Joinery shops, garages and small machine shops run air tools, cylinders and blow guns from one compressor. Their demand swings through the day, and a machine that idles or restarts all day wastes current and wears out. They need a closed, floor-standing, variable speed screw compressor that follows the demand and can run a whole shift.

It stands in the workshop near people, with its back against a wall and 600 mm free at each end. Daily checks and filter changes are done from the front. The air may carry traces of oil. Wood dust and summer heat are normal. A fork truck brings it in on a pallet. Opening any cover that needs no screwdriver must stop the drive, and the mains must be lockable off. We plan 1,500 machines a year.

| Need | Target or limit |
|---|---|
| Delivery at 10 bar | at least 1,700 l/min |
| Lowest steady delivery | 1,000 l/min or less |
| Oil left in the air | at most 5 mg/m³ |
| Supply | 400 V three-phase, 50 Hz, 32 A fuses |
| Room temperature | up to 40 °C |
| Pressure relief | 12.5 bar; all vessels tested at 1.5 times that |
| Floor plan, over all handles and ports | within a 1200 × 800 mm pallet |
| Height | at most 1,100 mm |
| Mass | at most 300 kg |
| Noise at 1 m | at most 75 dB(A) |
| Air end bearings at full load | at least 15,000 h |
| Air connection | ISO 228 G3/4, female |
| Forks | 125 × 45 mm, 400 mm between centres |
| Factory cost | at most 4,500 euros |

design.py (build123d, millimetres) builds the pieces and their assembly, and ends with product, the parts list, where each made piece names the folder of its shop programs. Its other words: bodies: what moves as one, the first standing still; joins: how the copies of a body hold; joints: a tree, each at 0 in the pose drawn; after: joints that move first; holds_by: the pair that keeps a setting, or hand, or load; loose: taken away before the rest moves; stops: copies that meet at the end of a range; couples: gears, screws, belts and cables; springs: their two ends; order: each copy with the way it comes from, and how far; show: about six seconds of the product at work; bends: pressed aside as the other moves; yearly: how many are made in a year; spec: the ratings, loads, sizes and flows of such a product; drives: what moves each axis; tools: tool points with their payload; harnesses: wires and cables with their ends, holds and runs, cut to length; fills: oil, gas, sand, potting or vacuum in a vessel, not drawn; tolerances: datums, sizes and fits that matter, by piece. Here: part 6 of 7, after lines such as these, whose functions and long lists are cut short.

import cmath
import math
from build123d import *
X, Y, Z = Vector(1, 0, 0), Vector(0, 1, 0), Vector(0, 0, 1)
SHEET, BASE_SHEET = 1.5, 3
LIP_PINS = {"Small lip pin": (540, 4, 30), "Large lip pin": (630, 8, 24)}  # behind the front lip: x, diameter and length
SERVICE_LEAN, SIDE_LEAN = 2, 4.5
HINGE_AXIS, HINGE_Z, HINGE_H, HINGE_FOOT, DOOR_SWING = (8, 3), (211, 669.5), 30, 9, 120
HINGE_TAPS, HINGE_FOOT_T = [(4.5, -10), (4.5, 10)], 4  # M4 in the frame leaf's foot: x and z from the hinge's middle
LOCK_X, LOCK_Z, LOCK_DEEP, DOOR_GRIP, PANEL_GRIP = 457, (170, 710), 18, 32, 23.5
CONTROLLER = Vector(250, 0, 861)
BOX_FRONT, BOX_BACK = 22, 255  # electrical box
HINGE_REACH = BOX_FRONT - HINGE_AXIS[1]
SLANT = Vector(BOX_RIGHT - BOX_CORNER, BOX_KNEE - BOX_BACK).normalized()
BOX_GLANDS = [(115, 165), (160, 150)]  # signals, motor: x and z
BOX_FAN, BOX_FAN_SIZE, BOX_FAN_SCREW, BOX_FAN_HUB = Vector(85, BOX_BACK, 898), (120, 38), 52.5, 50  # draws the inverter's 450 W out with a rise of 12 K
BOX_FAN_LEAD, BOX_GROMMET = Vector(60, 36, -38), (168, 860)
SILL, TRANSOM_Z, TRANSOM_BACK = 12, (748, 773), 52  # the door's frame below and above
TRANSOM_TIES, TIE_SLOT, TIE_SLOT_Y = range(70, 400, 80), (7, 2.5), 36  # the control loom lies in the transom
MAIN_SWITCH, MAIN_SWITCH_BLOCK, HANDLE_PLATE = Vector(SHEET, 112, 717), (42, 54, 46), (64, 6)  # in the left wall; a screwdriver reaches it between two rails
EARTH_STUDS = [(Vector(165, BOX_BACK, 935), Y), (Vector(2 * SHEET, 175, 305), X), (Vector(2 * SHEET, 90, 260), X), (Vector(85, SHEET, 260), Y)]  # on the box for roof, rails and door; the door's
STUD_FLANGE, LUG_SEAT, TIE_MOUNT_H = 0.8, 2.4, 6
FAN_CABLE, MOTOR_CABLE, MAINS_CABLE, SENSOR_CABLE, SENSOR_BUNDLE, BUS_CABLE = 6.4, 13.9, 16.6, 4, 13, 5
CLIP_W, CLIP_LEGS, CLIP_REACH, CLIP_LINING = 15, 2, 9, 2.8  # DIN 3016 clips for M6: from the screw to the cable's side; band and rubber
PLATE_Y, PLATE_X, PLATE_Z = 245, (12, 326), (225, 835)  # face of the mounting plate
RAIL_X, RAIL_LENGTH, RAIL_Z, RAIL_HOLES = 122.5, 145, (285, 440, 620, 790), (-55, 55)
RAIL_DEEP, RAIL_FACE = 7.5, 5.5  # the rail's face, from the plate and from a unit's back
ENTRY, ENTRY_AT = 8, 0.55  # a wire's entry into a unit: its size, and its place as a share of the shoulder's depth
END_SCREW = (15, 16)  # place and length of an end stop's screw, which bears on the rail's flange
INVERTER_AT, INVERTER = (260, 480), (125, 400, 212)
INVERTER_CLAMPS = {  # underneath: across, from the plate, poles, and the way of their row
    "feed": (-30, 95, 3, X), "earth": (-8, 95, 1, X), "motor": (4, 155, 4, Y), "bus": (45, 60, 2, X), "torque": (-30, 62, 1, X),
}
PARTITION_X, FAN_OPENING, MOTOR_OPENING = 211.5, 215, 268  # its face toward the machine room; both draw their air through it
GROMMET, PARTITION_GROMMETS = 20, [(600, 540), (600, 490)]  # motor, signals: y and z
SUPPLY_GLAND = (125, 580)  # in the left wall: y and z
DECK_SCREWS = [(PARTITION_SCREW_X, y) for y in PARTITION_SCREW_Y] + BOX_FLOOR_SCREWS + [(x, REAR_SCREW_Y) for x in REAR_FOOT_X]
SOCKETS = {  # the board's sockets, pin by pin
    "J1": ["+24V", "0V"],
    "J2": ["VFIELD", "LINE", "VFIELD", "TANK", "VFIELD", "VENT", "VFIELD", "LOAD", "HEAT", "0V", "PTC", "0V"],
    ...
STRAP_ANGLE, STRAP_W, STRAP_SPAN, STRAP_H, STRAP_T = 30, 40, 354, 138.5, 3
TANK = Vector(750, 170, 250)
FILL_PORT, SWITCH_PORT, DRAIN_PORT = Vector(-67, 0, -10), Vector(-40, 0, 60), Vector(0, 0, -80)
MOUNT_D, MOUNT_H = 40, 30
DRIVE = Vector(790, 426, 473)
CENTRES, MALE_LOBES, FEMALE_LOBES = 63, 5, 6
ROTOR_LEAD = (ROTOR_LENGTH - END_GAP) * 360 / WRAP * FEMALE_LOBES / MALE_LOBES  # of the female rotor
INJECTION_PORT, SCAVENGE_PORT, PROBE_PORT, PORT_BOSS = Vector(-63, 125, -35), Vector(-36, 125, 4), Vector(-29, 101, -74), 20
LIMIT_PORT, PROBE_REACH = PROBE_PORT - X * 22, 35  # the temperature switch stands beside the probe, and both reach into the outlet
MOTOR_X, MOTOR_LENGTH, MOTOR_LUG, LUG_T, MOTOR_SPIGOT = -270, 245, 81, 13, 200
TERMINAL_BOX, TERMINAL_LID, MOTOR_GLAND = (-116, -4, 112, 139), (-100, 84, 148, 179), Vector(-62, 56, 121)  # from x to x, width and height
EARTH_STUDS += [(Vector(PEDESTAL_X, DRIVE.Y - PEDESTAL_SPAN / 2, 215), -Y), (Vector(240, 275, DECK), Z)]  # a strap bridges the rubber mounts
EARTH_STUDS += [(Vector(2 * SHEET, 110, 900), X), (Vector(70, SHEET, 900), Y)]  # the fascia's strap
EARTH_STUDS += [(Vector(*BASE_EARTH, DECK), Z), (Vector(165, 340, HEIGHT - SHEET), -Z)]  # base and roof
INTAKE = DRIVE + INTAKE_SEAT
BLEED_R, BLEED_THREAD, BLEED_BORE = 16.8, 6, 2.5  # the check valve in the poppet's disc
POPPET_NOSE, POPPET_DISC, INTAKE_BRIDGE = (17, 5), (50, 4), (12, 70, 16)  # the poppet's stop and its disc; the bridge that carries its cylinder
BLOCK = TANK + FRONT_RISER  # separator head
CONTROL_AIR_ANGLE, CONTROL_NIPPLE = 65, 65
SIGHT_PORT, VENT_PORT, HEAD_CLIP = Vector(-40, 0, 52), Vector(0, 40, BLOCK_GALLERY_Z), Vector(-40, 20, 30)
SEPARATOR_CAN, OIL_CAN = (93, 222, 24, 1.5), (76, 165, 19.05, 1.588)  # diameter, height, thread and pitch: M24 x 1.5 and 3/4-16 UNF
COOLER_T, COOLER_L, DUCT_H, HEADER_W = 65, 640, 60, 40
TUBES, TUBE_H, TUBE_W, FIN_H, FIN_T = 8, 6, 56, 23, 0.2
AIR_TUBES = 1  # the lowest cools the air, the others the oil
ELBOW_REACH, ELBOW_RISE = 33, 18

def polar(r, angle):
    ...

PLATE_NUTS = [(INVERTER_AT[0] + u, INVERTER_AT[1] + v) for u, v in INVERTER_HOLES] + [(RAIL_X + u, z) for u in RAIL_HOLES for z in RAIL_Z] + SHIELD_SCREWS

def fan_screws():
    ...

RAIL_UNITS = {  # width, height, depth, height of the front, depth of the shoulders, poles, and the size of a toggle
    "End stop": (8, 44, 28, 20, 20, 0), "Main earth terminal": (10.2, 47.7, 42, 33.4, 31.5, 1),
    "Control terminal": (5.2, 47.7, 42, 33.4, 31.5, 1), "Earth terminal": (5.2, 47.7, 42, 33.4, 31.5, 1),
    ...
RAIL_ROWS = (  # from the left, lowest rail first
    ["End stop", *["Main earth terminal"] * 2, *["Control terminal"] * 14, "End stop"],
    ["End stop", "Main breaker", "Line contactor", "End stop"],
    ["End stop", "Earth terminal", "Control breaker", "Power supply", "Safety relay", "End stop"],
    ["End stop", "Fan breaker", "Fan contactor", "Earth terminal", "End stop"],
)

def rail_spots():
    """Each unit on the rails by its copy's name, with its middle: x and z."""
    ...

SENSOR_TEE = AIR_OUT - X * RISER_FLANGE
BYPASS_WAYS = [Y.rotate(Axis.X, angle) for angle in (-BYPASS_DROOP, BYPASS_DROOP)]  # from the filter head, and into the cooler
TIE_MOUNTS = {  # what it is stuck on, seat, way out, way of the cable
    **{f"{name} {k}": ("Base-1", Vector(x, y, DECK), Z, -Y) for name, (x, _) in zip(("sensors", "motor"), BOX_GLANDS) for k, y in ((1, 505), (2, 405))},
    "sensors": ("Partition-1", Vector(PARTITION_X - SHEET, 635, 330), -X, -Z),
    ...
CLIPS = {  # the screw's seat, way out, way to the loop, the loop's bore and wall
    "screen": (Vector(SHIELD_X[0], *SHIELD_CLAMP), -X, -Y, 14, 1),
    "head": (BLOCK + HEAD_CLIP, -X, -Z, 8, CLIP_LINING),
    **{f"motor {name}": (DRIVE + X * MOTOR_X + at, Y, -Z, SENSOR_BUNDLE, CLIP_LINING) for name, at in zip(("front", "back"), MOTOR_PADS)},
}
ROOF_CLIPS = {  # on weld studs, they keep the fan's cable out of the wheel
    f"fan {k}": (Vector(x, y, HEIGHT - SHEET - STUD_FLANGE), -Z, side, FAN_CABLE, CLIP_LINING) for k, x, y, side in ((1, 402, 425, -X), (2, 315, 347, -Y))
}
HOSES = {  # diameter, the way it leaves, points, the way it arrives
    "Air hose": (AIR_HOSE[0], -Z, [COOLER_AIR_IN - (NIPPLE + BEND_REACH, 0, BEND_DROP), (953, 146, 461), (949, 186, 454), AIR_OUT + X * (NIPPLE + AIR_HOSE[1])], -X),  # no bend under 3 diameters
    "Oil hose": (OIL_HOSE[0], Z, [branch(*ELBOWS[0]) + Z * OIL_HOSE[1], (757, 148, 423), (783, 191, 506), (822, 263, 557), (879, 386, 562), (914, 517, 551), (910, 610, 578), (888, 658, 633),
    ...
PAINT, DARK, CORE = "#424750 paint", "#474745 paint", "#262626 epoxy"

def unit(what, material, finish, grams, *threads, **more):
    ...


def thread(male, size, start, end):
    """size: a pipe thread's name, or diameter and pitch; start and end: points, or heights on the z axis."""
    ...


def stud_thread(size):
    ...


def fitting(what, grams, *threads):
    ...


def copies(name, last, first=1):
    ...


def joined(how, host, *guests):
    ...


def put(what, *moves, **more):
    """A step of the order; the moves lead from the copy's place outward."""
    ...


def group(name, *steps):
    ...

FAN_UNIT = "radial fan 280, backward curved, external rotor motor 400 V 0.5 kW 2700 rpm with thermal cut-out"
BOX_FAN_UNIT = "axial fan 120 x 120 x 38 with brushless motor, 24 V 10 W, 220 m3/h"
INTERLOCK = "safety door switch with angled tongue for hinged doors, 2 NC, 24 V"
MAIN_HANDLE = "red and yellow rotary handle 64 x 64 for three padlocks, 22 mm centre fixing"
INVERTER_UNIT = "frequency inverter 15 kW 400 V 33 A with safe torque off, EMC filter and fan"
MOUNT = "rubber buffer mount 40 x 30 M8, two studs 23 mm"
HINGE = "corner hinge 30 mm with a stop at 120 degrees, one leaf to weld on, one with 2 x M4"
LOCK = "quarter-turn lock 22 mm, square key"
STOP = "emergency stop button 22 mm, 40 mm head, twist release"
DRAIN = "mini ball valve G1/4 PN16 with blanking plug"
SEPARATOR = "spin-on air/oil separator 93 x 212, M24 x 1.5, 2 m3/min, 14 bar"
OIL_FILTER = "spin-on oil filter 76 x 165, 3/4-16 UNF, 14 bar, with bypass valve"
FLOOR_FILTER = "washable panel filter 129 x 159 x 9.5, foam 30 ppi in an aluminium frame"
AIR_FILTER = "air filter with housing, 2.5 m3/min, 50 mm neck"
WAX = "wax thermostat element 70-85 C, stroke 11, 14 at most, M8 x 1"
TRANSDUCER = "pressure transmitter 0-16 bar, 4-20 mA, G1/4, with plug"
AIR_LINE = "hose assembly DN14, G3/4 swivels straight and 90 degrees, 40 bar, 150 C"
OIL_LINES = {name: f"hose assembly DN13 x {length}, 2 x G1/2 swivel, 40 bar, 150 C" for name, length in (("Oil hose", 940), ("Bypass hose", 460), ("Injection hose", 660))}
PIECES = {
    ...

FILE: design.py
    "Motor key": unit("parallel key DIN 6885 A 10 x 8 x 28", "steel", "steel", 16),
    "Rotor key": unit("parallel key DIN 6885 A 8 x 7 x 28", "steel", "steel", 12),
    "Mount foot": unit(MOUNT, "zinc steel", "blackened steel", 28, thread(True, (8, 1.25), 0, -23)),
    "Mount rubber": unit(MOUNT, "rubber, 55 shore a", "black", 36.6),
    "Mount top": unit(MOUNT, "zinc steel", "zinc steel", 28, thread(True, (8, 1.25), MOUNT_H, MOUNT_H + 23)),
    "Fan stator": unit(FAN_UNIT, "aluminium", "aluminium", 2600, *[thread(False, (6, 1), (u, v, STRAP_H - STRAP_T), (u, v, STRAP_H - STRAP_T - 11)) for u, v in fan_screws()]),
    "Fan wheel": unit(FAN_UNIT, "aluminium", "#b9bdc0 paint", 1700),
    "Inlet ring": unit("inlet ring for radial fan 280", "steel", "#333436 paint", 520),
    "Prefilter mat": unit("filter foam 30 ppi, 396 x 188 x 10", "foam", "dark grey", 23),
    "Vent mat": unit("filter foam 30 ppi, 226 x 68 x 10", "foam", "#3a2f25", 5),
    "Floor mat frame": unit(FLOOR_FILTER, "aluminium", "aluminium", 60),
    "Floor mat": unit(FLOOR_FILTER, "foam", "dark grey", 5),
    "Door seal": unit("self-adhesive EPDM sponge strip 8 x 6, 2.3 m", "foam", "black", 15),
    "Roof seal": unit("self-adhesive foam strip 20 x 55, 0.62 m", "foam", "#3f3e41 foam", 20),
    "Roof pin": unit("projection weld pin 8 x 16, plain shank", "steel", "zinc steel", 9.4),
    "Hinge frame leaf": unit(HINGE, "steel", "zinc steel", 26, *[thread(False, (4, 0.7), (u, HINGE_REACH, v), (u, HINGE_REACH - HINGE_FOOT_T, v)) for u, v in HINGE_TAPS]),
    "Hinge door leaf": unit(HINGE, "steel", "blackened steel", 30),
    "Lock housing": unit(LOCK, "zinc", "#2b2b2c paint", 35, thread(True, (22, 1.5), 0, -LOCK_DEEP)),
    "Lock insert": unit(LOCK, "zinc", "chrome", 18, thread(False, (6, 1), -LOCK_DEEP - 3, 7 - LOCK_DEEP)),
    "Lock nut": unit("panel nut M22 x 1.5", "steel", "zinc steel", 10, thread(False, (22, 1.5), 0, 5)),
    "Door cam": unit("tongue 35 for a quarter-turn lock, grip 32", "steel", "zinc steel", 18),
    "Panel cam": unit("tongue 35 for a quarter-turn lock, grip 23.5", "steel", "zinc steel", 15),
    "Fascia spacer": unit("weld-on spacer 10 x 5.5 x 20.5", "steel", PAINT, 9),
    "Stop body": unit(STOP, "PA6", "#c8303a plastic", 14, thread(True, (22, 1.5), -0.5, -13)),
    "Stop head": unit(STOP, "PA6", "#e23a44 plastic", 14),
    "Stop contacts": unit("contact block 2 NC with fixing ring, for a 22 mm stop button", "PA6", "grey plastic", 32, thread(False, (22, 1.5), -2, -13)),
    "Stop label": unit("yellow legend disc 46 for a 22 mm stop button", "PC", "#f2d21b plastic", 1),
    "Keypad": unit("membrane keypad 202 x 105, three keys, self-adhesive", "PET", "#8d929b plastic", 20),
    "Display": unit("colour touch display 4.3 inch, 5 V 1.2 W, serial", "glass", "#1b5578", 60),
    "Inverter": unit(INVERTER_UNIT, "PC-ABS V0", "#e9e9e4 plastic", 7400),
    "Inverter keypad": unit(INVERTER_UNIT, "PC-ABS V0", "#8b8b8b plastic", 120),
    "Inverter window": unit(INVERTER_UNIT, "PC", "#b9d3e6 plastic", 3),
    "DIN rail": unit(f"mounting rail 35 x 7.5 x {RAIL_LENGTH}", "steel", "zinc steel", 48),
    **{name: unit(what, "PA6-GF30 V0", "light grey plastic", grams) for name, what, grams in (
        ("Control terminal", "rail terminal 2.5 mm2 24 A", 8), ("Main breaker", "circuit breaker 3-pole C32 400 V, twin clamps", 340), ("Line contactor", "contactor 3-pole 65 A with an NC mirror contact, coil 24 V DC with suppressor", 950),
        ("Fan contactor", "contactor 3-pole 9 A with an NC mirror contact, coil 24 V DC with suppressor", 290), ("Power supply", "rail power supply 400 V to 24 V 5 A 120 W", 620),
        ("Safety relay", "safety relay 24 V, two channels with cross-short detection, monitored reset, 3 NO and a signal output", 280),
        ("Control breaker", "circuit breaker 2-pole C2 400 V", 220), ("Fan breaker", "circuit breaker 3-pole C2 400 V, twin clamps", 330))},
    "End stop": unit("screw end stop for 35 mm rail", "PA6-GF30 V0", "light grey plastic", 9, thread(False, (4, 0.7), (0, END_SCREW[0], RAIL_FACE + 20), (0, END_SCREW[0], RAIL_FACE))),
    "Main earth terminal": unit("earth terminal 10 mm2 for a 35 mm rail", "PA6-GF30 V0", "#7fae3a plastic", 28),
    "Earth terminal": unit("earth terminal 2.5 mm2 for a 35 mm rail", "PA6-GF30 V0", "#7fae3a plastic", 12),
    "Gland": unit("cable gland M25 x 1.5", "PA6", "black plastic", 20, thread(True, (25, 1.5), 0, -9)),
    "Mains gland": unit("cable gland M25 x 1.5 for cables of 13 to 18", "PA6", "black plastic", 20, thread(True, (25, 1.5), 0, -9)),
    "Signal gland": unit("cable gland M25 x 1.5 with an insert for seven cables", "PA6", "black plastic", 22, thread(True, (25, 1.5), 0, -9)),
    "Screen gland": unit("EMC cable gland M25 x 1.5 with a contact spring for the screen", "brass", "nickel", 62, thread(True, (25, 1.5), 0, -9)),
    "Shield clamp": unit("cable clamp DIN 3016-1 14 x 15 for M6, bare tinned steel for a cable's screen", "steel", "zinc steel", 10),
    "Small clip": unit("cable clamp DIN 3016-1 8 x 15 for M6, rubber-lined steel", "steel", "zinc steel", 9),
    "Fan clip": unit("cable clamp DIN 3016-1 6 x 15 for M6, rubber-lined steel", "steel", "zinc steel", 8),
    "Clip stud": unit("weld stud M6 x 16", "steel", "zinc steel", 4, thread(True, (6, 1), 1.5, 16)),
    "Large clip": unit("cable clamp DIN 3016-1 13 x 15 for M6, rubber-lined steel", "steel", "zinc steel", 12),
    "Gland nut": unit("gland lock nut M25 x 1.5", "PA6", "black plastic", 3, thread(False, (25, 1.5), 0, 5)),
    "Fan gland": unit("cable gland M16 x 1.5", "PA6", "black plastic", 8, thread(True, (16, 1.5), 0, -9)),
    "Fan gland nut": unit("gland lock nut M16 x 1.5", "PA6", "black plastic", 2, thread(False, (16, 1.5), 0, 5)),
    "Box fan frame": unit(BOX_FAN_UNIT, "PBT-GF30", "black plastic", 110),
    "Box fan rotor": unit(BOX_FAN_UNIT, "PBT-GF30", "black plastic", 150),
    "Finger guard": unit("stamped finger guard 120 x 120, holes at 105", "steel", "zinc steel", 85),
    "Door switch": unit(INTERLOCK, "PA6-GF30", "red plastic", 110),
    "Switch tongue": unit(INTERLOCK, "steel", "steel", 30),
    "Panel switch": unit("key-operated safety switch for lift-off guards, 2 NC with positive opening, 24 V", "PA6-GF30", "red plastic", 110),
    "Panel key": unit("angled actuator key 16 x 3 for a guard interlock", "steel", "steel", 50),
    "Main switch": unit("main switch, load break, 3-pole 40 A 400 V, 22 mm centre fixing", "PA6-GF30 V0", "grey plastic", 130, thread(False, (22, 1.5), -SHEET, -10.5)),
    "Handle plate": unit(MAIN_HANDLE, "PA6", "#f2d21b plastic", 25, thread(True, (22, 1.5), -0.5, -10)),
    "Main handle": unit(MAIN_HANDLE, "PA6", "#e23a44 plastic", 18),
    "Earth stud": unit("weld stud M6 x 16 for earthing, tinned", "steel", "zinc steel", 4, thread(True, (6, 1), 1.5, 16)),
    "Wire duct": unit("slotted wiring duct 25 x 30 x 225 with lid, self-adhesive", "PVC", "grey plastic", 36),
    "Tie mount": unit("self-adhesive cable tie mount 28 x 28", "PA6", "black plastic", 2),
    "Grommet": unit("push-in rubber grommet for a 20 mm hole, 20 x 15, 1.5 mm panel", "rubber", "black rubber", 1.9),

    "Filler tee": fitting("tee G1/2 male, female, female", 130, stud_thread("G1/2"), thread(False, "G1/2", 50, 38), thread(False, "G1/2", (28, 0, 20), (16, 0, 20))),
    "Filler cap": fitting("filler plug G1/2 with seal and vent groove", 85, thread(True, "G1/2", 0, -10)),
    "Sight glass": fitting("oil sight glass G1/2, 16 bar", 45, thread(True, "G1/2", 0, -10)),
    "Switch elbow": fitting("elbow G1/4 male, swivel female", 85, stud_thread("G1/4"), thread(False, "G1/4", (33, 0, 20), (22, 0, 20))),
    "Pressure switch": unit("pressure switch G1/4, opens at 1.5 bar, 24 V", "PA6", "black plastic", 70, stud_thread("G1/4")),
    "Drain valve": unit(DRAIN, "brass", "chrome", 85, stud_thread("G1/4")),
    "Drain handle": unit(DRAIN, "brass", "chrome", 20),
    "Temperature probe": unit("temperature sensor Pt1000, G1/8", "stainless steel 304", "stainless steel", 25, stud_thread("G1/8")),
    "Temperature switch": unit("bimetal temperature switch G1/8, opens at 115 C, 24 V 2 A", "brass", "brass", 35, stud_thread("G1/8")),
    "Blow-down valve": unit("solenoid valve 2/2 normally open, G1/8, seat 1.5, 16 bar, 24 V 5 W", "brass", "black plastic", 130, stud_thread("G1/8")),
    "Bleed valve": unit("screw-in ball check valve M6, bore 2.5, FKM seat, opens at 0.05 bar, 16 bar", "stainless steel 304", "stainless steel", 3, thread(True, (BLEED_THREAD, 1), 0, -POPPET_DISC[1])),
    "Control nipple": fitting(f"extension G1/8 male, female, {CONTROL_NIPPLE} long", 55, stud_thread("G1/8"), thread(False, "G1/8", CONTROL_NIPPLE, CONTROL_NIPPLE - 8)),
    "Solenoid valve": unit("solenoid valve 3/2 normally open, G1/8, 16 bar, 24 V 5 W", "brass", "black plastic", 130, stud_thread("G1/8")),
    "Safety valve": fitting("safety valve G1/4, 12.5 bar, with test ring", 60, stud_thread("G1/4")),
    "Scavenge valve": fitting("oil return sight glass G1/8 with 0.8 mm orifice and check valve", 90, stud_thread("G1/8")),
    "Sensor tee": fitting("tee G1/4 male, G1/4 female, G1/8 female", 85, stud_thread("G1/4"), thread(False, "G1/8", 54, 46), thread(False, "G1/4", (16, 0, 42), (5.5, 0, 42))),
    "Pressure transducer": unit(TRANSDUCER, "stainless steel 304", "chrome", 50, stud_thread("G1/4"), thread(False, (3, 0.5), 24, 16)),
    "Transducer plug": unit(TRANSDUCER, "PA6", "black plastic", 22),
    "Push-in elbow": unit("push-in elbow G1/8 for 6 mm tube", "brass", "black plastic", 20, stud_thread("G1/8")),
    "Plug": fitting("screw plug DIN 908 G1/8 with seal", 8, stud_thread("G1/8")),
    "Test plug": fitting("hexagon screw plug DIN 910 G1/8 with seal", 12, stud_thread("G1/8")),
    "Thermostat plug": fitting("screw plug DIN 908 M24 x 1.5 with seal", 55, thread(True, (24, 1.5), 0, -12)),
    "Wax element": unit(WAX, "brass", "brass", 12, thread(True, (8, 1), 27, 34)),
    "Wax pin": unit(WAX, "stainless steel 304", "stainless steel", 1.7),
    "Air filter housing": unit(AIR_FILTER, "PP", "black plastic", 190),
    "Air filter element": unit(AIR_FILTER, "paper", "#e3c36a", 140),
    "Air filter clip": unit("worm drive hose clip 40-60 x 9", "stainless steel 304", "stainless steel", 18),
    "Separator can": unit(SEPARATOR, "steel", "#ececec paint", 750, thread(False, (24, 1.5), 2.5, 12)),
    "Separator element": unit(SEPARATOR, "glass fibre", "#e8e4d8", 280),
    "Separator gasket": unit(SEPARATOR, "rubber FKM", "black rubber", 4),
    "Oil filter can": unit(OIL_FILTER, "steel", "#262524 paint", 430, thread(False, (OIL_CAN[2], 1.588), 2.5, 12)),
    "Oil filter element": unit(OIL_FILTER, "paper", "#e3c36a", 110),
    "Oil filter gasket": unit(OIL_FILTER, "rubber FKM", "black rubber", 4),
    "Pipe union": fitting("cutting ring union 18L, G1/2 male", 130, stud_thread("G1/2")),
    "Air nipple": fitting("double nipple G3/4, 60 degree cone, with seal", 105, stud_thread("G3/4"), thread(True, "G3/4", 7, 22)),
    "Oil nipple": fitting("double nipple G1/2, 60 degree cone, with seal", 68, stud_thread("G1/2"), thread(True, "G1/2", 7, 20)),
    "Elbow": fitting("adjustable elbow G1/2 male, 60 degree cone", 170, stud_thread("G1/2"), thread(True, "G1/2", (ELBOW_RISE, 0, ELBOW_REACH), (ELBOW_RISE + 12, 0, ELBOW_REACH))),
    "Air hose end": fitting(AIR_LINE, 150, thread(False, "G3/4", 0, 14)),
    "Air hose bend": fitting(AIR_LINE, 230, thread(False, "G3/4", 0, 14)),
    "Air hose": unit(AIR_LINE, "rubber FKM", "#c3c5c7 rubber", 140, flexible=True),
    **{f"{name} end": fitting(what, 150, thread(False, "G1/2", 0, 12)) for name, what in OIL_LINES.items()},
    **{name: unit(what, "rubber FKM", "#b4b7b9 rubber", grams, flexible=True) for (name, what), grams in zip(OIL_LINES.items(), (330, 140, 215))},
}

CORE_TUBES = copies("Air tube", AIR_TUBES) + copies("Cooler tube", TUBES - AIR_TUBES)

# The screws of air end, valves, coupling and fan go in with a medium-strength thread locker.
JOINS = [
    *joined("weld", "Base-1", copies("Base gusset", 4), copies("Deck stiffener", 2)),  # MAG
    ["Earth stud-5", "Pedestal-1", "weld"], *joined("weld", "Base-1", "Earth stud-6", "Earth stud-9"),
    *joined("weld", "Roof-1", "Roof rail-1", "Cooler hanger-1", copies("Roof pin", 2), [f"{name}-1" for name in LIP_PINS], copies("Clip stud", 2), "Earth stud-10"),  # spot, stud and projection welds, as on the panels and the door
    *joined("weld", "Left panel-1", copies("Prefilter guide", 9)), *joined("weld", "Service panel-1", copies("Panel tongue", 2), "Panel key-1"),
    *joined("weld", "Door-1", copies("Vent guide", 3), copies("Hinge door leaf", 2), "Switch tongue-1", "Earth stud-4"),
    *joined("weld", "Fascia-1", copies("Fascia spacer", 4), "Earth stud-8"),
    *joined("weld", "Box wall-1", "Box floor-1", "Box ceiling-1", "Box transom-1", "Switch bracket-1", copies("Earth stud", 3), "Earth stud-7"),
    *joined("weld", "Box floor-1", copies("Vent guide", 6, 4)),
    *joined("weld", "Tank shell-1", "Tank front-1", "Tank back-1", "Baffle-1", "Front riser-1", "Rear riser-1", copies("Tank foot", 2)),  # MAG, tested at 19 bar
    ["Dip tube-1", "Tank front-1", "weld"], ["Front flange-1", "Front riser-1", "weld"], ["Rear flange-1", "Rear riser-1", "weld"],
    *joined("braze", "Cooler duct-1", copies("Duct plate", 2), "Duct divider-1", "Front header-1", "Rear header-1", "Cooler fin-1"),  # vacuum furnace, then aged; tested at 19 bar
    *joined("braze", "Front header-1", CORE_TUBES, "Header divider-1", "Cooler top-1"),  # the fins are clad; AlSi12 foil lies in the flat joints, and a ring of it at each slot and plate
    *joined("braze", "Rear header-1", CORE_TUBES, "Header divider-2", "Cooler top-1"), [CORE_TUBES[-1], "Cooler top-1", "braze"],
    *[[f"Cooler fin-{k}", tube, "braze"] for first in (1, 2) for k, tube in zip(range(first, TUBES + 1), CORE_TUBES)],
    *[[f"Inner fin-{k}", tube, "braze"] for k, tube in enumerate(CORE_TUBES[AIR_TUBES:], 1)],
    *joined("weld", "Cooler duct-1", copies("Air boss", 2), "Cooler rail-2"),  # TIG
    *joined("weld", "Cooler top-1", "Cooler rail-1", "Inner rail-1"),
    *joined("weld", "Rear header-1", copies("Oil boss", 3, 2)), ["Oil boss-1", "Front header-1", "weld"],
    *joined("press", "Base-1", copies("Base nut", 4), copies("Deck nut", len(DECK_SCREWS))),  # these nuts and those below clinch: the sheet flows into their undercut
    *joined("press", "Roof-1", copies("Roof nut", 2)), *joined("press", "Roof rail-1", copies("Roof nut", 5, 3)),
    *joined("press", "Left panel-1", copies("Left panel nut", 2)),
    *joined("press", "Partition-1", copies("Partition nut", 4), copies("Fan nut", 6)),
    *joined("press", "Box wall-1", copies("Box nut", 2), copies("Plate standoff", 4), copies("Fascia nut", 4)),
    *joined("press", "Mounting plate-1", copies("Plate nut", len(PLATE_NUTS))), ["Shield nut-1", "Shield plate-1", "press"],
    *joined("press", "Cooler rail-2", copies("Cooler nut", 2)), *joined("press", "Cooler rail-1", copies("Cooler nut", 4, 3)), *joined("press", "Inner rail-1", copies("Cooler nut", 6, 5)),
    *joined("press", "Rotor casing-1", copies("Dowel", 2), copies("Bell dowel", 2), "Male roller outer-1", "Female roller outer-1"),  # the outer rings are push fits in H7, held endways by a cover
    *joined("press", "Discharge housing-1", "Male roller outer-2", "Female roller outer-2"), *joined("press", "End cover-1", copies("Thrust pin", 2)),
    *joined("press", "Male rotor-1", copies("Male roller inner", 2), "Male thrust inner-1"),
    *joined("press", "Female rotor-1", copies("Female roller inner", 2), "Female thrust inner-1"),
    ["Shaft seal-1", "Seal housing-1", "press"], ["Standpipe-1", "Separator head-1", "press"],
    ["Male circlip-1", "Male rotor-1", "snap"], ["Female circlip-1", "Female rotor-1", "snap"], ["Check disc-1", "Check poppet-1", "snap"],
    ["Intake seat-1", "Intake cap-1", "glue"], ["Silencer-1", "Blow-down valve-1", "press"],  # the collet of a push-in port holds the silencer
    *joined("crimp", "Oil pipe-1", copies("Pipe union", 2)),  # their nuts drive cutting rings into the pipe, and come off again
    ["Air filter clip-1", "Air filter housing-1", "clamp"], ["Air filter housing-1", "Intake cap-1", "press"],
    *[[f"Prefilter mat-{k}", f"Prefilter guide-{3 * k - 1}", "rests"] for k in (1, 2, 3)], ["Vent mat-1", "Vent guide-1", "rests"], ["Floor mat frame-1", "Box floor-1", "rests"],
    ["Separator element-1", "Separator can-1", "glue"], ["Oil filter element-1", "Oil filter can-1", "glue"],  # they come fixed in their cans, held on their seats by a spring
    *joined("snap", "Partition-1", copies("Grommet", 2)), ["Grommet-3", "Box wall-1", "snap"],
    ["Rear lining-1", "Rear panel-1", "glue"], ["Roof seal-1", "Roof-1", "glue"], *joined("glue", "Side panel-1", "Side lining-1", "Cooler seal-1"), ["Service lining-1", "Service panel-1", "glue"],
    *[[f"Tie mount-{k}", host, "glue"] for k, (host, *_) in enumerate(TIE_MOUNTS.values(), 1)], *joined("glue", "Box wall-1", "Wire duct-1", "Door seal-1"),
    *joined("glue", "Bezel-1", "Keypad-1", "Display-1"),
]


def mounts_on(copy, out=None):
    return [f"Tie mount-{k}" for k, (host, _, way, _) in enumerate(TIE_MOUNTS.values(), 1) if host == copy and way == (out or way)]


def bearing(name, k=1):
    return [f"{name} outer-{k}", f"{name} inner-{k}"]


INTO_PANEL = Vector(0, *polar(1, SERVICE_LEAN))
OIL_TUBES = copies("oil tube", TUBES - AIR_TUBES)
ORDER = [
    put("Base-1"),
    put("Deck stiffener-1", Z * -45, X * -500), put("Deck stiffener-2", Z * -45, X * 400),
    put(copies("Base gusset", 2), Y * 150, Z * -150), put(copies("Base gusset", 4, 3), Y * -150, Z * -150),
    put(["Earth stud-6", "Earth stud-9"], Z * 40), put(copies("Base nut", 2), X * 10, Z * -40, X * -60), put(copies("Base nut", 4, 3), X * -10, Z * -40, X * 60),
    put(copies("Deck nut", 6, 3), Z * -40, Y * 150, Z * -100), put(copies("Deck nut", 2) + copies("Deck nut", len(DECK_SCREWS), 7), Z * -40, Y * -150, Z * -100),
    put(copies("Mount foot", 4) + copies("Mount rubber", 4) + copies("Mount top", 4), Z * 60), put(copies("Mount nut", 4), Z * -130),
    group("tank",
          put("Tank shell-1"), put("Baffle-1", Y * 160), put(["Front riser-1", "Rear riser-1"], Z * 60), put(["Front flange-1", "Rear flange-1"], Z * 60),
          group("tank front", put("Tank front-1"), put("Dip tube-1", Y * 30)), put("@tank front", Y * -120),
          put("Tank back-1", Y * 30), put(copies("Tank foot", 2), Z * -100)),
    put("@tank", Z * 80), group("pedestal", put("Pedestal-1"), put("Earth stud-5", Y * -40)), put("@pedestal", Z * 300),
    put("Mount nut-5", Z * 21, Y * -250), put("Mount nut-6", Z * 21, Y * 280), put("Mount nut-7", Z * 21, Y * -320), put("Mount nut-8", Z * 300),
    *[put(f"Earth {name}-{k}", way * 40) for k, way in ((5, -Y), (6, Z)) for name in ("washer", "nut")],
    put(["Filler tee-1", "Switch elbow-1", "Elbow-1"], Y * -200), put(["Drain valve-1", "Drain handle-1"], Y * -200),
    put("Sight glass-1", Y * -150), put(["Filler cap-1", "Pressure switch-1"], Z * 14, Y * -200),
    group("air end",
          put("Rotor casing-1"), put([*copies("Dowel", 2), "Oil jet-1"], X * 30), put([*copies("Bell dowel", 2), "Oil jet-2"], X * -30),
          group("rotors", put("Male rotor-1"), put("Female rotor-1", X * 260, lead=ROTOR_LEAD, at=list(DRIVE + Y * CENTRES))), put("@rotors", X * 260),
          put("Discharge housing-1", X * 80), put(bearing("Male roller", 2), X * 60), put(bearing("Female roller", 2), X * 60),
          put(["Male shim-1", "Female shim-1", "Male ring shim-1", "Female ring shim-1"], X * 60), put(bearing("Male thrust"), X * 50), put(bearing("Female thrust"), X * 50),
          put(["Male lock nut-1", "Female lock nut-1"], X * 30),
          group("end cover", put("End cover-1"), put(copies("Thrust pin", 2), X * -20)), put("@end cover", X * 40), put(copies("Cover screw", 8), X * 100),
          put(bearing("Male roller"), X * -90), put(bearing("Female roller"), X * -90), put(["Male circlip-1", "Female circlip-1"], X * -90),
          put("Bell housing-1", X * -80), put(copies("Bell screw", 6), X * -130),
          group("seal", put("Seal housing-1"), put("Shaft seal-1", X * 30), put("Seal housing O-ring-1", X * 30)), put("@seal", X * -130), put(copies("Seal screw", 3), X * -120),
          put("Rotor key-1", Y * 15, X * -100), put("Rotor hub-1", X * -110), put("Hub screw-2", Y * 25, X * -100), put("Spider-1", X * -70),
          put(["Temperature probe-1", "Temperature switch-1", "Elbow-5", "Push-in elbow-2"], Y * 60), put("Outlet O-ring-1", Z * -40)),
    put("@air end", Z * 200), put(copies("Air end bolt", 2), Z * -23, X * -60, Z * -25, Y * 300), put(copies("Air end bolt", 4, 3), Z * -23, X * 300),
    group("motor", put(["Motor case-1", "Motor shaft-1"]), put(["Screen gland-1", *copies("Large clip", 2)], Y * 90), put(copies("Clip screw", 4, 3), Y * 30),
          put("Motor key-1", Y * 15, X * 60), put("Motor hub-1", X * 60), put("Hub screw-1", Y * 20, X * 60),
          put("Foot washer-1", Y * -60), put("Foot washer-2", Y * 60)),
    put("@motor", X * -600), put(copies("Tie rod", 4), X * -560), put(copies("Tie nut", 4), X * -300), put("Motor cowl-1", X * -300),
    put("Foot bolt-1", Z * 35.5, Y * -350), put("Foot bolt-2", Z * 35.5, Y * 200), put(copies("Foot nut", 2), Z * -30, X * -350),
    group("intake valve",
          put("Intake body-1"), put("Intake spring-1", Z * 50),
          group("poppet", put("Intake poppet-1"), put("Poppet seal-1", Z * -20), put("Bleed valve-1", Z * 20)), put("@poppet", Z * 50),
          put("Intake seat-1", Z * 20), put("Intake cap-1", Z * 20), put(copies("Intake cap screw", 4), Z * 60), put("Solenoid valve-1", Y * -30), put("Intake O-ring-1", Z * -20)),
    put("@intake valve", Z * 120), put(copies("Intake screw", 4), Z * 120),
    put("Air filter clip-1", Z * 60), put(["Air filter housing-1", "Air filter element-1"], Z * 60),
    group("separator head",
          put("Separator head-1"), put("Standpipe-1", Z * 50), put("Spigot ring-1", Z * 90),
          group("check valve", put("Check poppet-1"), put("Check disc-1", Y * 10)), put("@check valve", Y * -70), put("Check spring-1", Y * -70),
          group("piston", put("Valve piston-1"), put("Piston O-ring-1", Y * -20)), put("@piston", Y * -70),
          put("Valve spring-1", Y * -50), put("Valve cap-1", Y * -50), put("Separator spigot-1", Z * 90), put("Plug-1", Y * -60),
          put(["Safety valve-1", "Air nipple-1"], X * 40), put(["Scavenge valve-1", "Sensor tee-1", "Small clip-1"], X * -90), put(["Clip screw-2", "Control nipple-1", "Plug-2"], X * -90),
          put("Blow-down valve-1", Y * 30), put("Silencer-1", Z * 30),
          put(["Pressure transducer-1", "Transducer plug-1"], Z * 110), put("Plug screw-1", Z * 90), put("Push-in elbow-1", X * -30), put("Head O-ring-1", Z * -20)),

    put("@separator head", Z * 10, Y * -400), put(copies("Head bolt", 2), Z * -24, X * -100, Y * -320), put(copies("Head bolt", 4, 3), Z * -24, X * 260),
    put(["Separator can-1", "Separator element-1", "Separator gasket-1"], Z * 300),
    group("partition",
          put("Partition-1"), put(copies("Partition nut", 2), Y * 10, X * -40), put(copies("Partition nut", 4, 3), Y * -10, X * -40), put([*copies("Fan nut", 2), *mounts_on("Partition-1")], X * -40), put(copies("Fan nut", 6, 3), X * 20),
          put(copies("Grommet", 2), X * -30), put("Inlet ring-1", X * -90), put(copies("Fan screw", 6, 3), X * -50),
          group("fan", put("Fan strap-1"), put(["Fan stator-1", "Fan wheel-1"], X * -160), put(copies("Fan motor washer", 4), X * 30), put(copies("Fan motor screw", 4), X * 30)),
          put("@fan", X * 80), put(copies("Fan screw", 2), X * 170)),
    put("@partition", X * -400), put(copies("Deck screw", 2) + mounts_on("Base-1"), Z * 20, X * -220),
    group("electrical box",
          put("Box wall-1"), put("Box floor-1", Z * -20), put("Box ceiling-1", Z * 20),
          put(copies("Box nut", 2), X * 60, Y * -120), put(copies("Plate standoff", 4), Y * 30), put(copies("Fascia nut", 2), Y * 15, X * 60, Y * -80), put(copies("Fascia nut", 4, 3), Y * 15, X * 60),
          put("Box transom-1", Y * -60), put("Switch bracket-1", Y * -220), put(copies("Vent guide", 6, 4), Z * 30, Y * -220),
          *[put([*copies(f"Earth {name}", 3, 2), f"Earth {name}-7"], X * 40, Y * -170) for name in ("stud", "washer", "nut")], *[put(f"Earth {name}-1", Y * 40) for name in ("stud", "washer", "nut")],
          put(["Box fan frame-1", "Box fan rotor-1"], Y * 30), put(copies("Box fan screw", 4), Y * -260), put(["Finger guard-1", "Grommet-3"], Y * 60), put(copies("Box fan nut", 4), Y * 30),
          put(mounts_on("Box wall-1", SLANT.cross(Z)), Y * -260), put(mounts_on("Box wall-1", X), X * 30, Y * -200),
          group("switchgear",
                put("Mounting plate-1"), put(copies("Plate nut", len(PLATE_NUTS)), Y * 20), put([*copies("DIN rail", 4), *mounts_on("Mounting plate-1")], Y * -30), put(copies("Rail screw", 8), Y * -30),
                *[put(copy, X * -200) for copy in reversed(rail_spots())], put(copies("End screw", sum(row.count("End stop") for row in RAIL_ROWS)), Y * -160),
                put(["Inverter-1", "Inverter keypad-1", "Inverter window-1"], Y * -160), put(copies("Inverter screw", 4), Y * -240),
                group("shield", put("Shield plate-1"), put("Shield nut-1", X * 40), put("Shield clamp-1", X * -20), put("Clip screw-1", X * -30)),
                put("@shield", Z * -60), put(copies("Shield screw", 2), Y * -240)),
          put("@switchgear", Y * -50, X * 18, Z * -90, Y * -250), put(copies("Plate screw", 4), Y * -12, X * 10, Y * -260),
          put("Mains gland-1", X * -30), put(["Signal gland-1", "Gland-1", "Fan gland-1"], Y * 30),
          put("Gland nut-1", X * 35, Y * -200), put(copies("Gland nut", 3, 2) + ["Fan gland nut-1"], Y * -270),
          put(["Handle plate-1", "Main handle-1"], X * -40), put("Main switch-1", X * 30, Y * -150),
          put("Panel switch-1", Y * -80), put(copies("Switch screw", 4, 3), X * -45, Y * -80), *[put(copies(f"Switch {name}", 4, 3), X * 50) for name in ("washer", "nut")],
          put(["Floor mat frame-1", "Floor mat-1"], X * -105, Z * 30, Y * -220), put("Wire duct-1", X * 30, Y * -100), put("Door seal-1", Y * -30)),
    put("@electrical box", Z * 20, Y * -300), put(copies("Deck screw", 6, 3), Z * 30, Y * -240), put(copies("Partition screw", 2), Y * -280),
    *[put(f"Earth {name}-9", Z * 30, Y * -240) for name in ("washer", "nut")],
    put("Rear panel-1", Y * 60), put(copies("Deck screw", len(DECK_SCREWS), 7), Z * 20, Y * -25, Z * 900), put(copies("Rear screw", 2), Y * 30),
    put("Rear lining-1", Y * -25, Z * 900),
    group("roof", put("Roof-1"), put("Cooler hanger-1", Z * -100), put(copies("Roof nut", 2), Z * 6, Y * 40, Z * -100),
          group("roof rail", put("Roof rail-1"), put(copies("Roof nut", 5, 3), Z * 40)), put("@roof rail", Z * -100),
          put(copies("Roof pin", 2), Z * 20, X * -25, Z * -100), put([*(f"{name}-1" for name in LIP_PINS), *copies("Clip stud", 2), "Earth stud-10"], Z * -100),
          put(["Roof seal-1", *copies("Fan clip", 2), "Earth washer-10"], Z * -100), put([*copies("Clip nut", 2), "Earth nut-10"], Z * -100)),
    put("@roof", Z * 120), put(copies("Roof screw", 2), Z * -20, Y * -80), put("Roof screw-3", Z * -20, X * -180), put(copies("Roof screw", 5, 4), Z * -35, Y * -40, X * 560),
    group("cooler",
          put("Cooler duct-1"), put("Duct divider-1", X * -70), put("Duct plate-1", Y * -20), put("Duct plate-2", Y * 20),
          *[group(name, put(f"Cooler tube-{k}"), put(f"Inner fin-{k}", Y * -COOLER_L)) for k, name in enumerate(OIL_TUBES, 1)],
          *[put(copy, Z * 30) for row in zip(copies("Cooler fin", TUBES), CORE_TUBES[:AIR_TUBES] + [f"@{name}" for name in OIL_TUBES]) for copy in row],
          group("front header", put("Front header-1"), put("Header divider-1", Y * 40)), put("@front header", Y * -60),
          group("rear header", put("Rear header-1"), put("Header divider-2", Y * -40)), put("@rear header", Y * 60), put("Cooler top-1", Z * 20)),
    group("cooler with fittings",
          put("@cooler"), put(["Air boss-1", *copies("Oil boss", 3)], X * -20), put("Air boss-2", X * 20), put(["Cooler rail-1", "Inner rail-1"], Z * 20), put("Cooler rail-2", Z * -20),
          put(copies("Cooler nut", 4), X * -110), put(copies("Cooler nut", 6, 5), X * 10, Z * 40), put(copies("Cooler screw", 4), X * 50),
          put(["Air nipple-2", "Pipe union-1", "Elbow-2", "Elbow-3"], X * -30), put("Oil pipe-1", X * -60)),
    put("@cooler with fittings", X * 200), put(copies("Cooler screw", 6, 5), X * -20, Y * 70, X * -200, Z * -60, Y * -650),
    group("oil filter head",
          put("Filter head-1"), put("Thermostat spring-1", Y * 90),
          group("thermostat", put("Thermostat sleeve-1"), put(["Wax element-1", "Wax pin-1"], Y * 60)), put("@thermostat", Y * 70),
          put("Thermostat plug-1", Y * 30), put("Oil nipple-1", Y * 30), put("Filter spigot-1", Z * -30), put("Test plug-1", Z * 20), put("Pipe union-2", Y * -30), put("Elbow-4", X * 30)),
    put("@oil filter head", Y * 30, Z * -70, Y * -330), put(copies("Filter head screw", 2), Z * 18, Y * -25, X * -120, Z * -40, Y * -255),
    put(["Oil filter can-1", "Oil filter element-1", "Oil filter gasket-1"], Z * -20, Y * -260),
    put("Air hose end-1", X * 220), put("Air hose bend-1", X * -20, Y * -100), put("Oil hose end-1", Z * 20, Y * -200), put("Oil hose end-2", Z * -200, X * 200),
    put("Bypass hose end-1", BYPASS_WAYS[1] * -70, Z * -270, X * 170), put("Bypass hose end-2", BYPASS_WAYS[0] * 20, Z * -290, X * 150),
    put("Injection hose end-1", Z * 14, Y * 40, X * 320), put("Injection hose end-2", Y * 20, Z * -300, X * 240),
    put([f"{name}-1" for name in HOSES], in_place="threaded"),  # each hose comes with its ends crimped on, and is led through with them
    group("left panel", put("Left panel-1"), put(copies("Prefilter guide", 9), X * -40), put(copies("Left panel nut", 2), Y * -10, X * 40), put(copies("Prefilter mat", 3), Y * -470)),
    put("@left panel", X * -60), put(copies("Left screw", 4), X * -50), put(copies("Rear screw", 4, 3), Y * 30),
    group("door", put("Door-1"), put([*copies("Vent guide", 3), "Switch tongue-1", "Earth stud-4"], Y * 90), put(copies("Hinge frame leaf", 2) + copies("Hinge door leaf", 2), Y * 40),
          put("Earth washer-4", Y * 90), put("Earth nut-4", Y * 90),
          put("Vent mat-1", Z * 80, Y * 40), put(copies("Lock housing", 2) + copies("Lock insert", 2), Y * -60),
          put(copies("Lock nut", 2), Y * 40), put(copies("Door cam", 2), Y * 40), put(copies("Cam screw", 2), Y * 40)),
    put("@door", X * -16, Y * -90), *[put(copies("Hinge screw", 2 * k, 2 * k - 1), Y * 15, X * 30, Y * 30, Z * (CONTROLLER.Z - z), Y * -120) for k, z in enumerate(HINGE_Z, 1)],
    put("Door switch-1", Y * 25, X * -10, Z * 290, Y * -140), put(copies("Switch screw", 2), X * -44, Y * 20, Z * 290, Y * -130),
    *[put(copies(f"Switch {name}", 2), X * 14, Y * 20, Z * 290, Y * -130) for name in ("washer", "nut")],
    group("fascia",
          group("controller", put("Bezel-1"), put("Keypad-1", Y * -20), put("Display-1", Y * 40), put("Controller board-1", Y * 20), put(copies("Board screw", 4), Y * 20)),
          put("Fascia-1"), put(copies("Fascia spacer", 4), Y * 30), *[put(f"Earth {name}-8", Y * 40) for name in ("stud", "washer", "nut")],
          put("@controller", Y * -30), put("Controller back-1", Y * 40), put(copies("Bezel screw", 4), Y * 50),
          put("Stop label-1", Y * -30), put(["Stop body-1", "Stop head-1"], Y * -50), put("Stop contacts-1", Y * 50)),
    put("@fascia", Y * -80), put(copies("Fascia screw", 4), Y * -80),
    group("service panel", put("Service panel-1"), put([*copies("Panel tongue", 2), "Panel key-1"], INTO_PANEL * 40), put("Service lining-1", INTO_PANEL * 40),
          put(copies("Lock housing", 4, 3) + copies("Lock insert", 4, 3), INTO_PANEL * -60),
          *[put(pair, INTO_PANEL * 40) for pair in (copies("Lock nut", 4, 3), copies("Panel cam", 2), copies("Cam screw", 4, 3))]),
    group("side panel", put("Side panel-1"), put(["Side lining-1", "Cooler seal-1"], Y * -60)),
    put("@service panel", Y * 80), put("@side panel", Y * 80), put(copies("Side screw", 2), X * 40),
]


def tied(name, cable):
    _, at, way, run = TIE_MOUNTS[name]
    return {"tie": f"Tie mount-{list(TIE_MOUNTS).index(name) + 1}", "at": at + way * (TIE_MOUNT_H + cable / 2), "along": run}


def clipped(copy, name, run):
    at, way, side, bore, wall = (CLIPS | ROOF_CLIPS)[name]
    return {"by": copy, "at": at + side * (bore / 2 + CLIP_REACH) + way * (bore / 2 + wall), "along": run}


def in_transom(k, bundle):
    return {"tie": "Box transom-1", "at": [TRANSOM_TIES[k - 1], (TIE_SLOT_Y + TRANSOM_BACK) / 2, TRANSOM_Z[0] + SHEET + bundle / 2], "along": -X}


def clamp_of(copy, up, first=1, last=0):
    """The screw terminals above (1) or below (-1) a unit on a rail; a row that is wider than the unit goes on in its neighbours."""
    (x, z), (w, h, _, _, shoulder, poles, *_) = rail_spots()[copy], RAIL_UNITS[copy.rpartition("-")[0]]
    shift = (first + (last or poles) - poles - 1) / 2 * w / poles
    return {"on": copy, "by": "ferrule", "at": [x + shift, PLATE_Y - RAIL_DEEP - ENTRY_AT * shoulder, z + up * h / 2], "out": Z * up, "row": X, "pitch": w / poles}


def front_clamp(copy, up):
    """The coil's or signal contact's terminals, on the narrow front of a unit."""
    (x, z), (_, _, deep, nose, shoulder, *_) = rail_spots()[copy], RAIL_UNITS[copy.rpartition("-")[0]]
    return {"on": copy, "by": "ferrule", "at": [x, PLATE_Y - RAIL_DEEP - (deep + shoulder) / 2, z + up * nose / 2], "out": Z * up, "row": X, "pitch": 8}


def main_clamp(up):
    w, h, deep = MAIN_SWITCH_BLOCK
    return {"on": "Main switch-1", "by": "ferrule", "at": MAIN_SWITCH + (ENTRY_AT * deep, 0, up * h / 2), "out": Z * up, "row": Y, "pitch": w / 3}


def inverter_clamp(name, pitch=10):
    shift, out, _, row = INVERTER_CLAMPS[name]
    return {"on": "Inverter-1", "by": "ferrule", "at": [INVERTER_AT[0] + shift, PLATE_Y - out, INVERTER_AT[1] - INVERTER[1] / 2], "out": -Z, "row": row, "pitch": pitch}


def lug(k, out):
    at, way = EARTH_STUDS[k - 1]
    return {"on": f"Earth stud-{k}", "by": "ring M6", "at": at + way * LUG_SEAT, "out": out, "row": way}


def lead(copy, at, out):
    return {"on": copy, "by": "lead", "at": at, "out": out}


def phases(net, start, end, size, amps, count=3):
    return [[f"{net}{k}", f"{start}.{k}", f"{end}.{k}", f"{size} mm2 black", amps] for k in range(1, count + 1)]


def socket(ref):
    return {"board": "Controller board-1", "ref": ref}


def pairs(ref, ends, amps):
    """The pins of a socket go two by two to these ends."""
    return [[net, f"{ref}.{k + 1}", f"{ends[k // 2]}.{k % 2 + 1}", SIGNAL_WIRE, amps] for k, net in enumerate(SOCKETS[ref])]


def tail(ref, copy, at, out, row, length, *points):
    """The lead of a unit in the bezel, round the board's edge to its socket; places from the controller's middle."""
    return {"name": f"{copy[:-2]} lead", "after": "Board screw-1", "ends": {ref: socket(ref), "unit": {**lead(copy, CONTROLLER + at, out), "row": row, "pitch": 1.5}},
            "runs": [{"via": ["unit", length, *(CONTROLLER + p for p in points), ref], "dressed": True}],
            "wires": [[net, f"{ref}.{k}", f"unit.{k}", f"AWG28 {colour}", 0.25] for k, (net, colour) in enumerate(zip(SOCKETS[ref], ("red", "yellow", "blue", "black")), 1)]}


def tube(name, start, end, *run):
    """A 6 mm tube between two push-in fittings, each given as copy, mouth and way out."""
    ends = {key: {"on": copy, "by": "fitting", "at": at, "out": out} for key, (copy, at, out) in zip("ab", (start, end))}
    return {"name": name, "ends": ends, "runs": [["a", *run, "b"]], "cables": [{"kind": "grey PTFE hose 6x4", "d": 6, "from": "a", "to": "b"}]}


# Supplies: 400 V three-phase, 29 A, from the mains through its gland, the main switch and the main breaker; 24 V 5 A from the power supply behind the control breaker.
# Motor, 29 A: line contactor, inverter, motor cable. Fan, 1 A: fan breaker, fan contactor, fan cable. Box fan, 0.4 A: power supply.
# Stop button, door switch and panel switch open both channels of the safety relay, and so drop the inverter's torque, the line contactor and the fan contactor.
# The relay comes back only with the controller's reset key, whose pulse goes through the mirror contacts of both contactors.
# The line contactor's coil also hangs on the controller's run relay and on the air end's temperature switch: each stops the motor by itself.
# The earth is 10 mm2 from the mains to the inverter; box, base, roof, door, fascia and drive are bonded to it.
# The motor cable's screen is earthed at both ends: in the motor's gland and under the shield clamp.
# The sensor harness brings transducer, pressure switch, temperature probe and switch, thermistors and both solenoid valves (0.2 A each) to the control terminals.
# The controller reads and switches them there, works the fan contactor and sets the inverter's speed.
CONTROL_WIRE, SIGNAL_WIRE = "0.75 mm2 blue 600 V", "0.5 mm2 blue 600 V"
POLES = {"L1": "brown", "L2": "black", "L3": "grey", "PE": "green-yellow"}
MOTOR_ENTRY, CONTROL_AIR = DRIVE + X * MOTOR_X + MOTOR_GLAND, Vector(0, *polar(1, CONTROL_AIR_ANGLE))
SENSORS = {
    "line": lead("Transducer plug-1", SENSOR_TEE + (-55.5, 0, 50), -X),
    "tank": {"on": "Pressure switch-1", "by": "spade 6.3", "at": TANK + SWITCH_PORT + (0, -20, 76), "out": Z, "row": X, "pitch": 16},
    "vent": lead("Blow-down valve-1", BLOCK + VENT_PORT + (-42, 17, 0), -X),
    "load": lead("Solenoid valve-1", INTAKE + (-11, -66, 44), -X),
    "heat": lead("Temperature probe-1", DRIVE + PROBE_PORT + Y * 20, Y),
    "ptc": lead("Motor case-1", MOTOR_ENTRY + X * 34, Y),
    "limit": lead("Temperature switch-1", DRIVE + LIMIT_PORT + Y * 22, Y),
}
SENSOR_AMPS, COIL_AMPS = 0.2, 0.6
GUARD_LOOP = ["loop", "stop", "door", "panel", "loop"]
HARNESSES = [
    {"name": "Mains", "after": "@electrical box",
     "ends": {"in": {"by": "open", "at": [-45, *SUPPLY_GLAND], "out": X}, "s": {"by": "strip", "at": [22, *SUPPLY_GLAND], "along": X}, "q": main_clamp(-1), "pe": clamp_of("Main earth terminal-2", 1)},
     "holds": {"g": {"by": "Mains gland-1", "at": [-8, *SUPPLY_GLAND], "along": X}, "t": tied("mains earth", 6.1)},
     "runs": [["in", 37, "g", 30, "s", 175, [45, 135, 540], "t", 165, "pe"], {"via": ["s", 125, "q"], "cover": "sleeve"}],
     "cables": [{"kind": "4x10 cable", "d": MAINS_CABLE, "from": "in", "to": "s", "cores": [[net, str(k), str(k), colour, 0 if net == "PE" else 29] for k, (net, colour) in enumerate(POLES.items(), 1)]}],
     "wires": [*[[f"L{k}", f"s.{k}", f"q.{k}", "10 mm2 " + POLES[f"L{k}"], 29] for k in (1, 2, 3)], ["PE", "s.4", "pe.1", "10 mm2 green-yellow"]]},
    {"name": "Feed", "after": "Main switch-1",
     "ends": {"s": main_clamp(1), "q": clamp_of("Main breaker-1", -1)}, "holds": {f"t{k}": tied(f"feed {k}", 10) for k in (1, 2, 3)},
     "runs": [["s", 165, [22, 150, 790], "t1", 148.5, "t2", 148.5, "t3", 150, [45, 205, 355], "q"]], "wires": phases("0L", "s", "q", 6, 29)},
    {"name": "Branches", "after": "@switchgear",
     "ends": {"q": clamp_of("Main breaker-1", 1), "k": clamp_of("Line contactor-1", 1), "c": clamp_of("Control breaker-1", 1), "f": clamp_of("Fan breaker-1", -1)},
     "holds": {"t": tied("branch", 10)},
     "runs": [["q", 115, [115, 200, 535], "k"], ["q", 150, "t", 150, "f"], ["f", 78, "c"]],
     "wires": phases("1L", "q", "k", 6, 27) + phases("1L", "q", "f", 6, 1.4) + phases("1L", "f", "c", 6, 0.4, 2)},
    {"name": "Inverter feed", "after": "@switchgear",
     "ends": {"k": clamp_of("Line contactor-1", -1), "u": inverter_clamp("feed")},
     "runs": [["k", 255, [155, 160, 280], [195, 150, 225], "u"]], "wires": phases("2L", "k", "u", 6, 27)},
    {"name": "Fan feed", "after": "@switchgear",
     "ends": {"f": clamp_of("Fan breaker-1", 1), "k": clamp_of("Fan contactor-1", 1)}, "runs": [["f", 80, "k"]], "wires": phases("3L", "f", "k", 1.5, 1)},
    {"name": "Supply feed", "after": "@switchgear",
     "ends": {"c": clamp_of("Control breaker-1", -1), "p": clamp_of("Power supply-1", -1, 2, 3)},
     "runs": [["c", 70, "p"]], "wires": phases("4L", "c", "p", 1.5, 0.4, 2)},
    {"name": "Supply earth", "after": "@switchgear",
     "ends": {"e": clamp_of("Earth terminal-1", -1), "p": clamp_of("Power supply-1", -1, 5, 5)}, "runs": [["e", 115, "p"]], "wires": [["PE", "e.1", "p.1", "1.5 mm2 green-yellow"]]},
    {"name": "Earth", "after": "@switchgear",
     "ends": {"t": clamp_of("Main earth terminal-1", 1), "e": lug(2, Z)}, "runs": [["t", 112, "e"]], "wires": [["PE", "t.1", "e.1", "6 mm2 green-yellow"]]},
    {"name": "Inverter earth", "after": "@switchgear",
     "ends": {"t": clamp_of("Main earth terminal-2", -1), "u": inverter_clamp("earth")}, "runs": [["t", 300, [105, 170, 205], [215, 150, 195], "u"]], "wires": [["PE", "t.1", "u.1", "10 mm2 green-yellow"]]},
    {"name": "Base bond", "after": "Earth nut-9",
     "ends": {"t": clamp_of("Main earth terminal-1", -1), "base": lug(9, Y)}, "runs": [["t", 175, "base"]], "wires": [["PE", "t.1", "base.1", "6 mm2 green-yellow"]]},
    {"name": "Roof bond", "after": "@roof",
     "ends": {"box": lug(1, Z), "roof": lug(10, -Y)}, "runs": [["box", 110, "roof"]], "wires": [["PE", "box.1", "roof.1", "4 mm2 green-yellow flex"]]},
    {"name": "Door bond", "after": "@door",
     "ends": {"box": lug(3, -Z), "door": lug(4, -Z)}, "runs": [["box", 240, [45, 50, 165], "door"]], "wires": [["PE", "box.1", "door.1", "4 mm2 green-yellow flex"]]},
    {"name": "Fascia bond", "after": "@fascia",
     "ends": {"box": lug(7, -Z), "fascia": lug(8, -Z)}, "runs": [["box", 240, [40, 60, 810], "fascia"]], "wires": [["PE", "box.1", "fascia.1", "4 mm2 green-yellow flex"]]},
    {"name": "Drive bond", "after": "Earth nut-6",
     "ends": {"drive": lug(5, -X), "base": lug(6, Y)}, "runs": [["drive", 150, [242, 320, 175], "base"]], "wires": [["PE", "drive.1", "base.1", "6 mm2 green-yellow flex"]]},
    {"name": "Box fan", "after": "@switchgear",
     "ends": {"m": lead("Box fan frame-1", BOX_FAN + BOX_FAN_LEAD, X), "p": clamp_of("Power supply-1", 1, 3, 4)},
     "holds": {f"t{k}": tied(f"box fan {k}", 4.7) for k in (1, 2)},
     "runs": [["m", 140, [BOX_GROMMET[0], BOX_BACK + 6, BOX_GROMMET[1]], [BOX_GROMMET[0], BOX_BACK - 10, BOX_GROMMET[1]], "t1", 115, "t2", 95, "p"]],
     "wires": [["+24V", "p.1", "m.1", "AWG22 red 600 V", 0.4], ["0V", "p.2", "m.2", "AWG22 black 600 V", 0.4]]},
    {"name": "Relay supply", "after": "@switchgear",
     "ends": {"p": clamp_of("Power supply-1", 1, 5, 6), "r": clamp_of("Safety relay-1", 1, 1, 2)}, "runs": [["p", 45, "r"]],
     "wires": [["+24V", "p.1", "r.1", CONTROL_WIRE, 0.1], ["0V", "p.2", "r.2", CONTROL_WIRE, 0.1]]},
    {"name": "Contactor coil", "after": "@switchgear",
     "ends": {"r": clamp_of("Safety relay-1", -1, 2, 2), "k": front_clamp("Line contactor-1", 1)}, "runs": [["r", 115, "k"]], "wires": [["K1", "r.1", "k.1", CONTROL_WIRE, COIL_AMPS]]},
    {"name": "Torque off", "after": "@switchgear",
     "ends": {"r": front_clamp("Safety relay-1", -1), "u": inverter_clamp("torque", 4)}, "holds": {f"t{k}": tied(f"torque {k}", BUS_CABLE) for k in (1, 2, 3)},
     "runs": [["r", 150, "t1", 146, "t2", 129, "t3", 145, "u"]],
     "cables": [{"kind": "2x0.5 screened twisted cable", "d": BUS_CABLE, "from": "r", "to": "u", "cores": [["STO_OUT", "1", "1", "brown", 0.05], ["STO_IN", "2", "2", "white", 0.05]]}]},
    {"name": "Sensors", "after": "@electrical box",
     "ends": {**SENSORS, **{f"x{name}": clamp_of(f"Control terminal-{2 * k + 1}", -1, 1, 2) for k, name in enumerate(SENSORS)}},
     "holds": {"y1": clipped("Small clip-1", "head", Y), "r": {"at": [680, 350, 385], "along": [0, 0.7, -0.7]}, "y2": {"at": [600, 565, 452], "along": -X},
               "c1": clipped("Large clip-1", "motor front", -X), "y3": {"at": [410, 562, 462], "along": -X}, "c2": clipped("Large clip-2", "motor back", -X),
               "p": tied("sensors", SENSOR_BUNDLE), **{f"t{k}": tied(f"sensors {k}", SENSOR_BUNDLE) for k in (1, 2)},
               "g": {"by": "Signal gland-1", "at": [BOX_GLANDS[0][0], BOX_BACK + 8, BOX_GLANDS[0][1]], "along": -Y}, "y4": {"at": [BOX_GLANDS[0][0], BOX_BACK - 22, BOX_GLANDS[0][1]], "along": -Y}},
     "runs": [["line", 230, [648, 280, 480], [670, 272, 425], "y1"], ["tank", 170, "y1"], ["y1", 120, "r"], ["vent", 98, "r"],
              ["r", 305, [655, 450, 352], [640, 550, 400], "y2"], ["load", 325, [635, 440, 605], [630, 545, 540], "y2"], ["heat", 215, [705, 600, 405], "y2"], ["limit", 180, [695, 585, 410], "y2"],
              ["y2", 93, "c1", 100, "y3", 41, "c2"], ["ptc", 220, [480, 560, 545], "y3"],
              {"via": ["c2", 360, [PARTITION_X + 40, *PARTITION_GROMMETS[1]], [PARTITION_X - 20, *PARTITION_GROMMETS[1]], [160, 620, 430], "p", 310, [150, 635, 200],
                       "t1", 100.5, "t2", 150, "g", 30, "y4"], "cover": "ties"},
              *[["y4", 108, f"x{name}"] for name in SENSORS]],
     "cables": [{"kind": "2x0.25 cable", "d": SENSOR_CABLE, "from": name, "to": f"x{name}",
                 "cores": [[name + sign, pin, pin, colour, COIL_AMPS if name == "limit" else SENSOR_AMPS] for sign, pin, colour in (("+", "1", "brown"), ("-", "2", "white"))]} for name in SENSORS]},
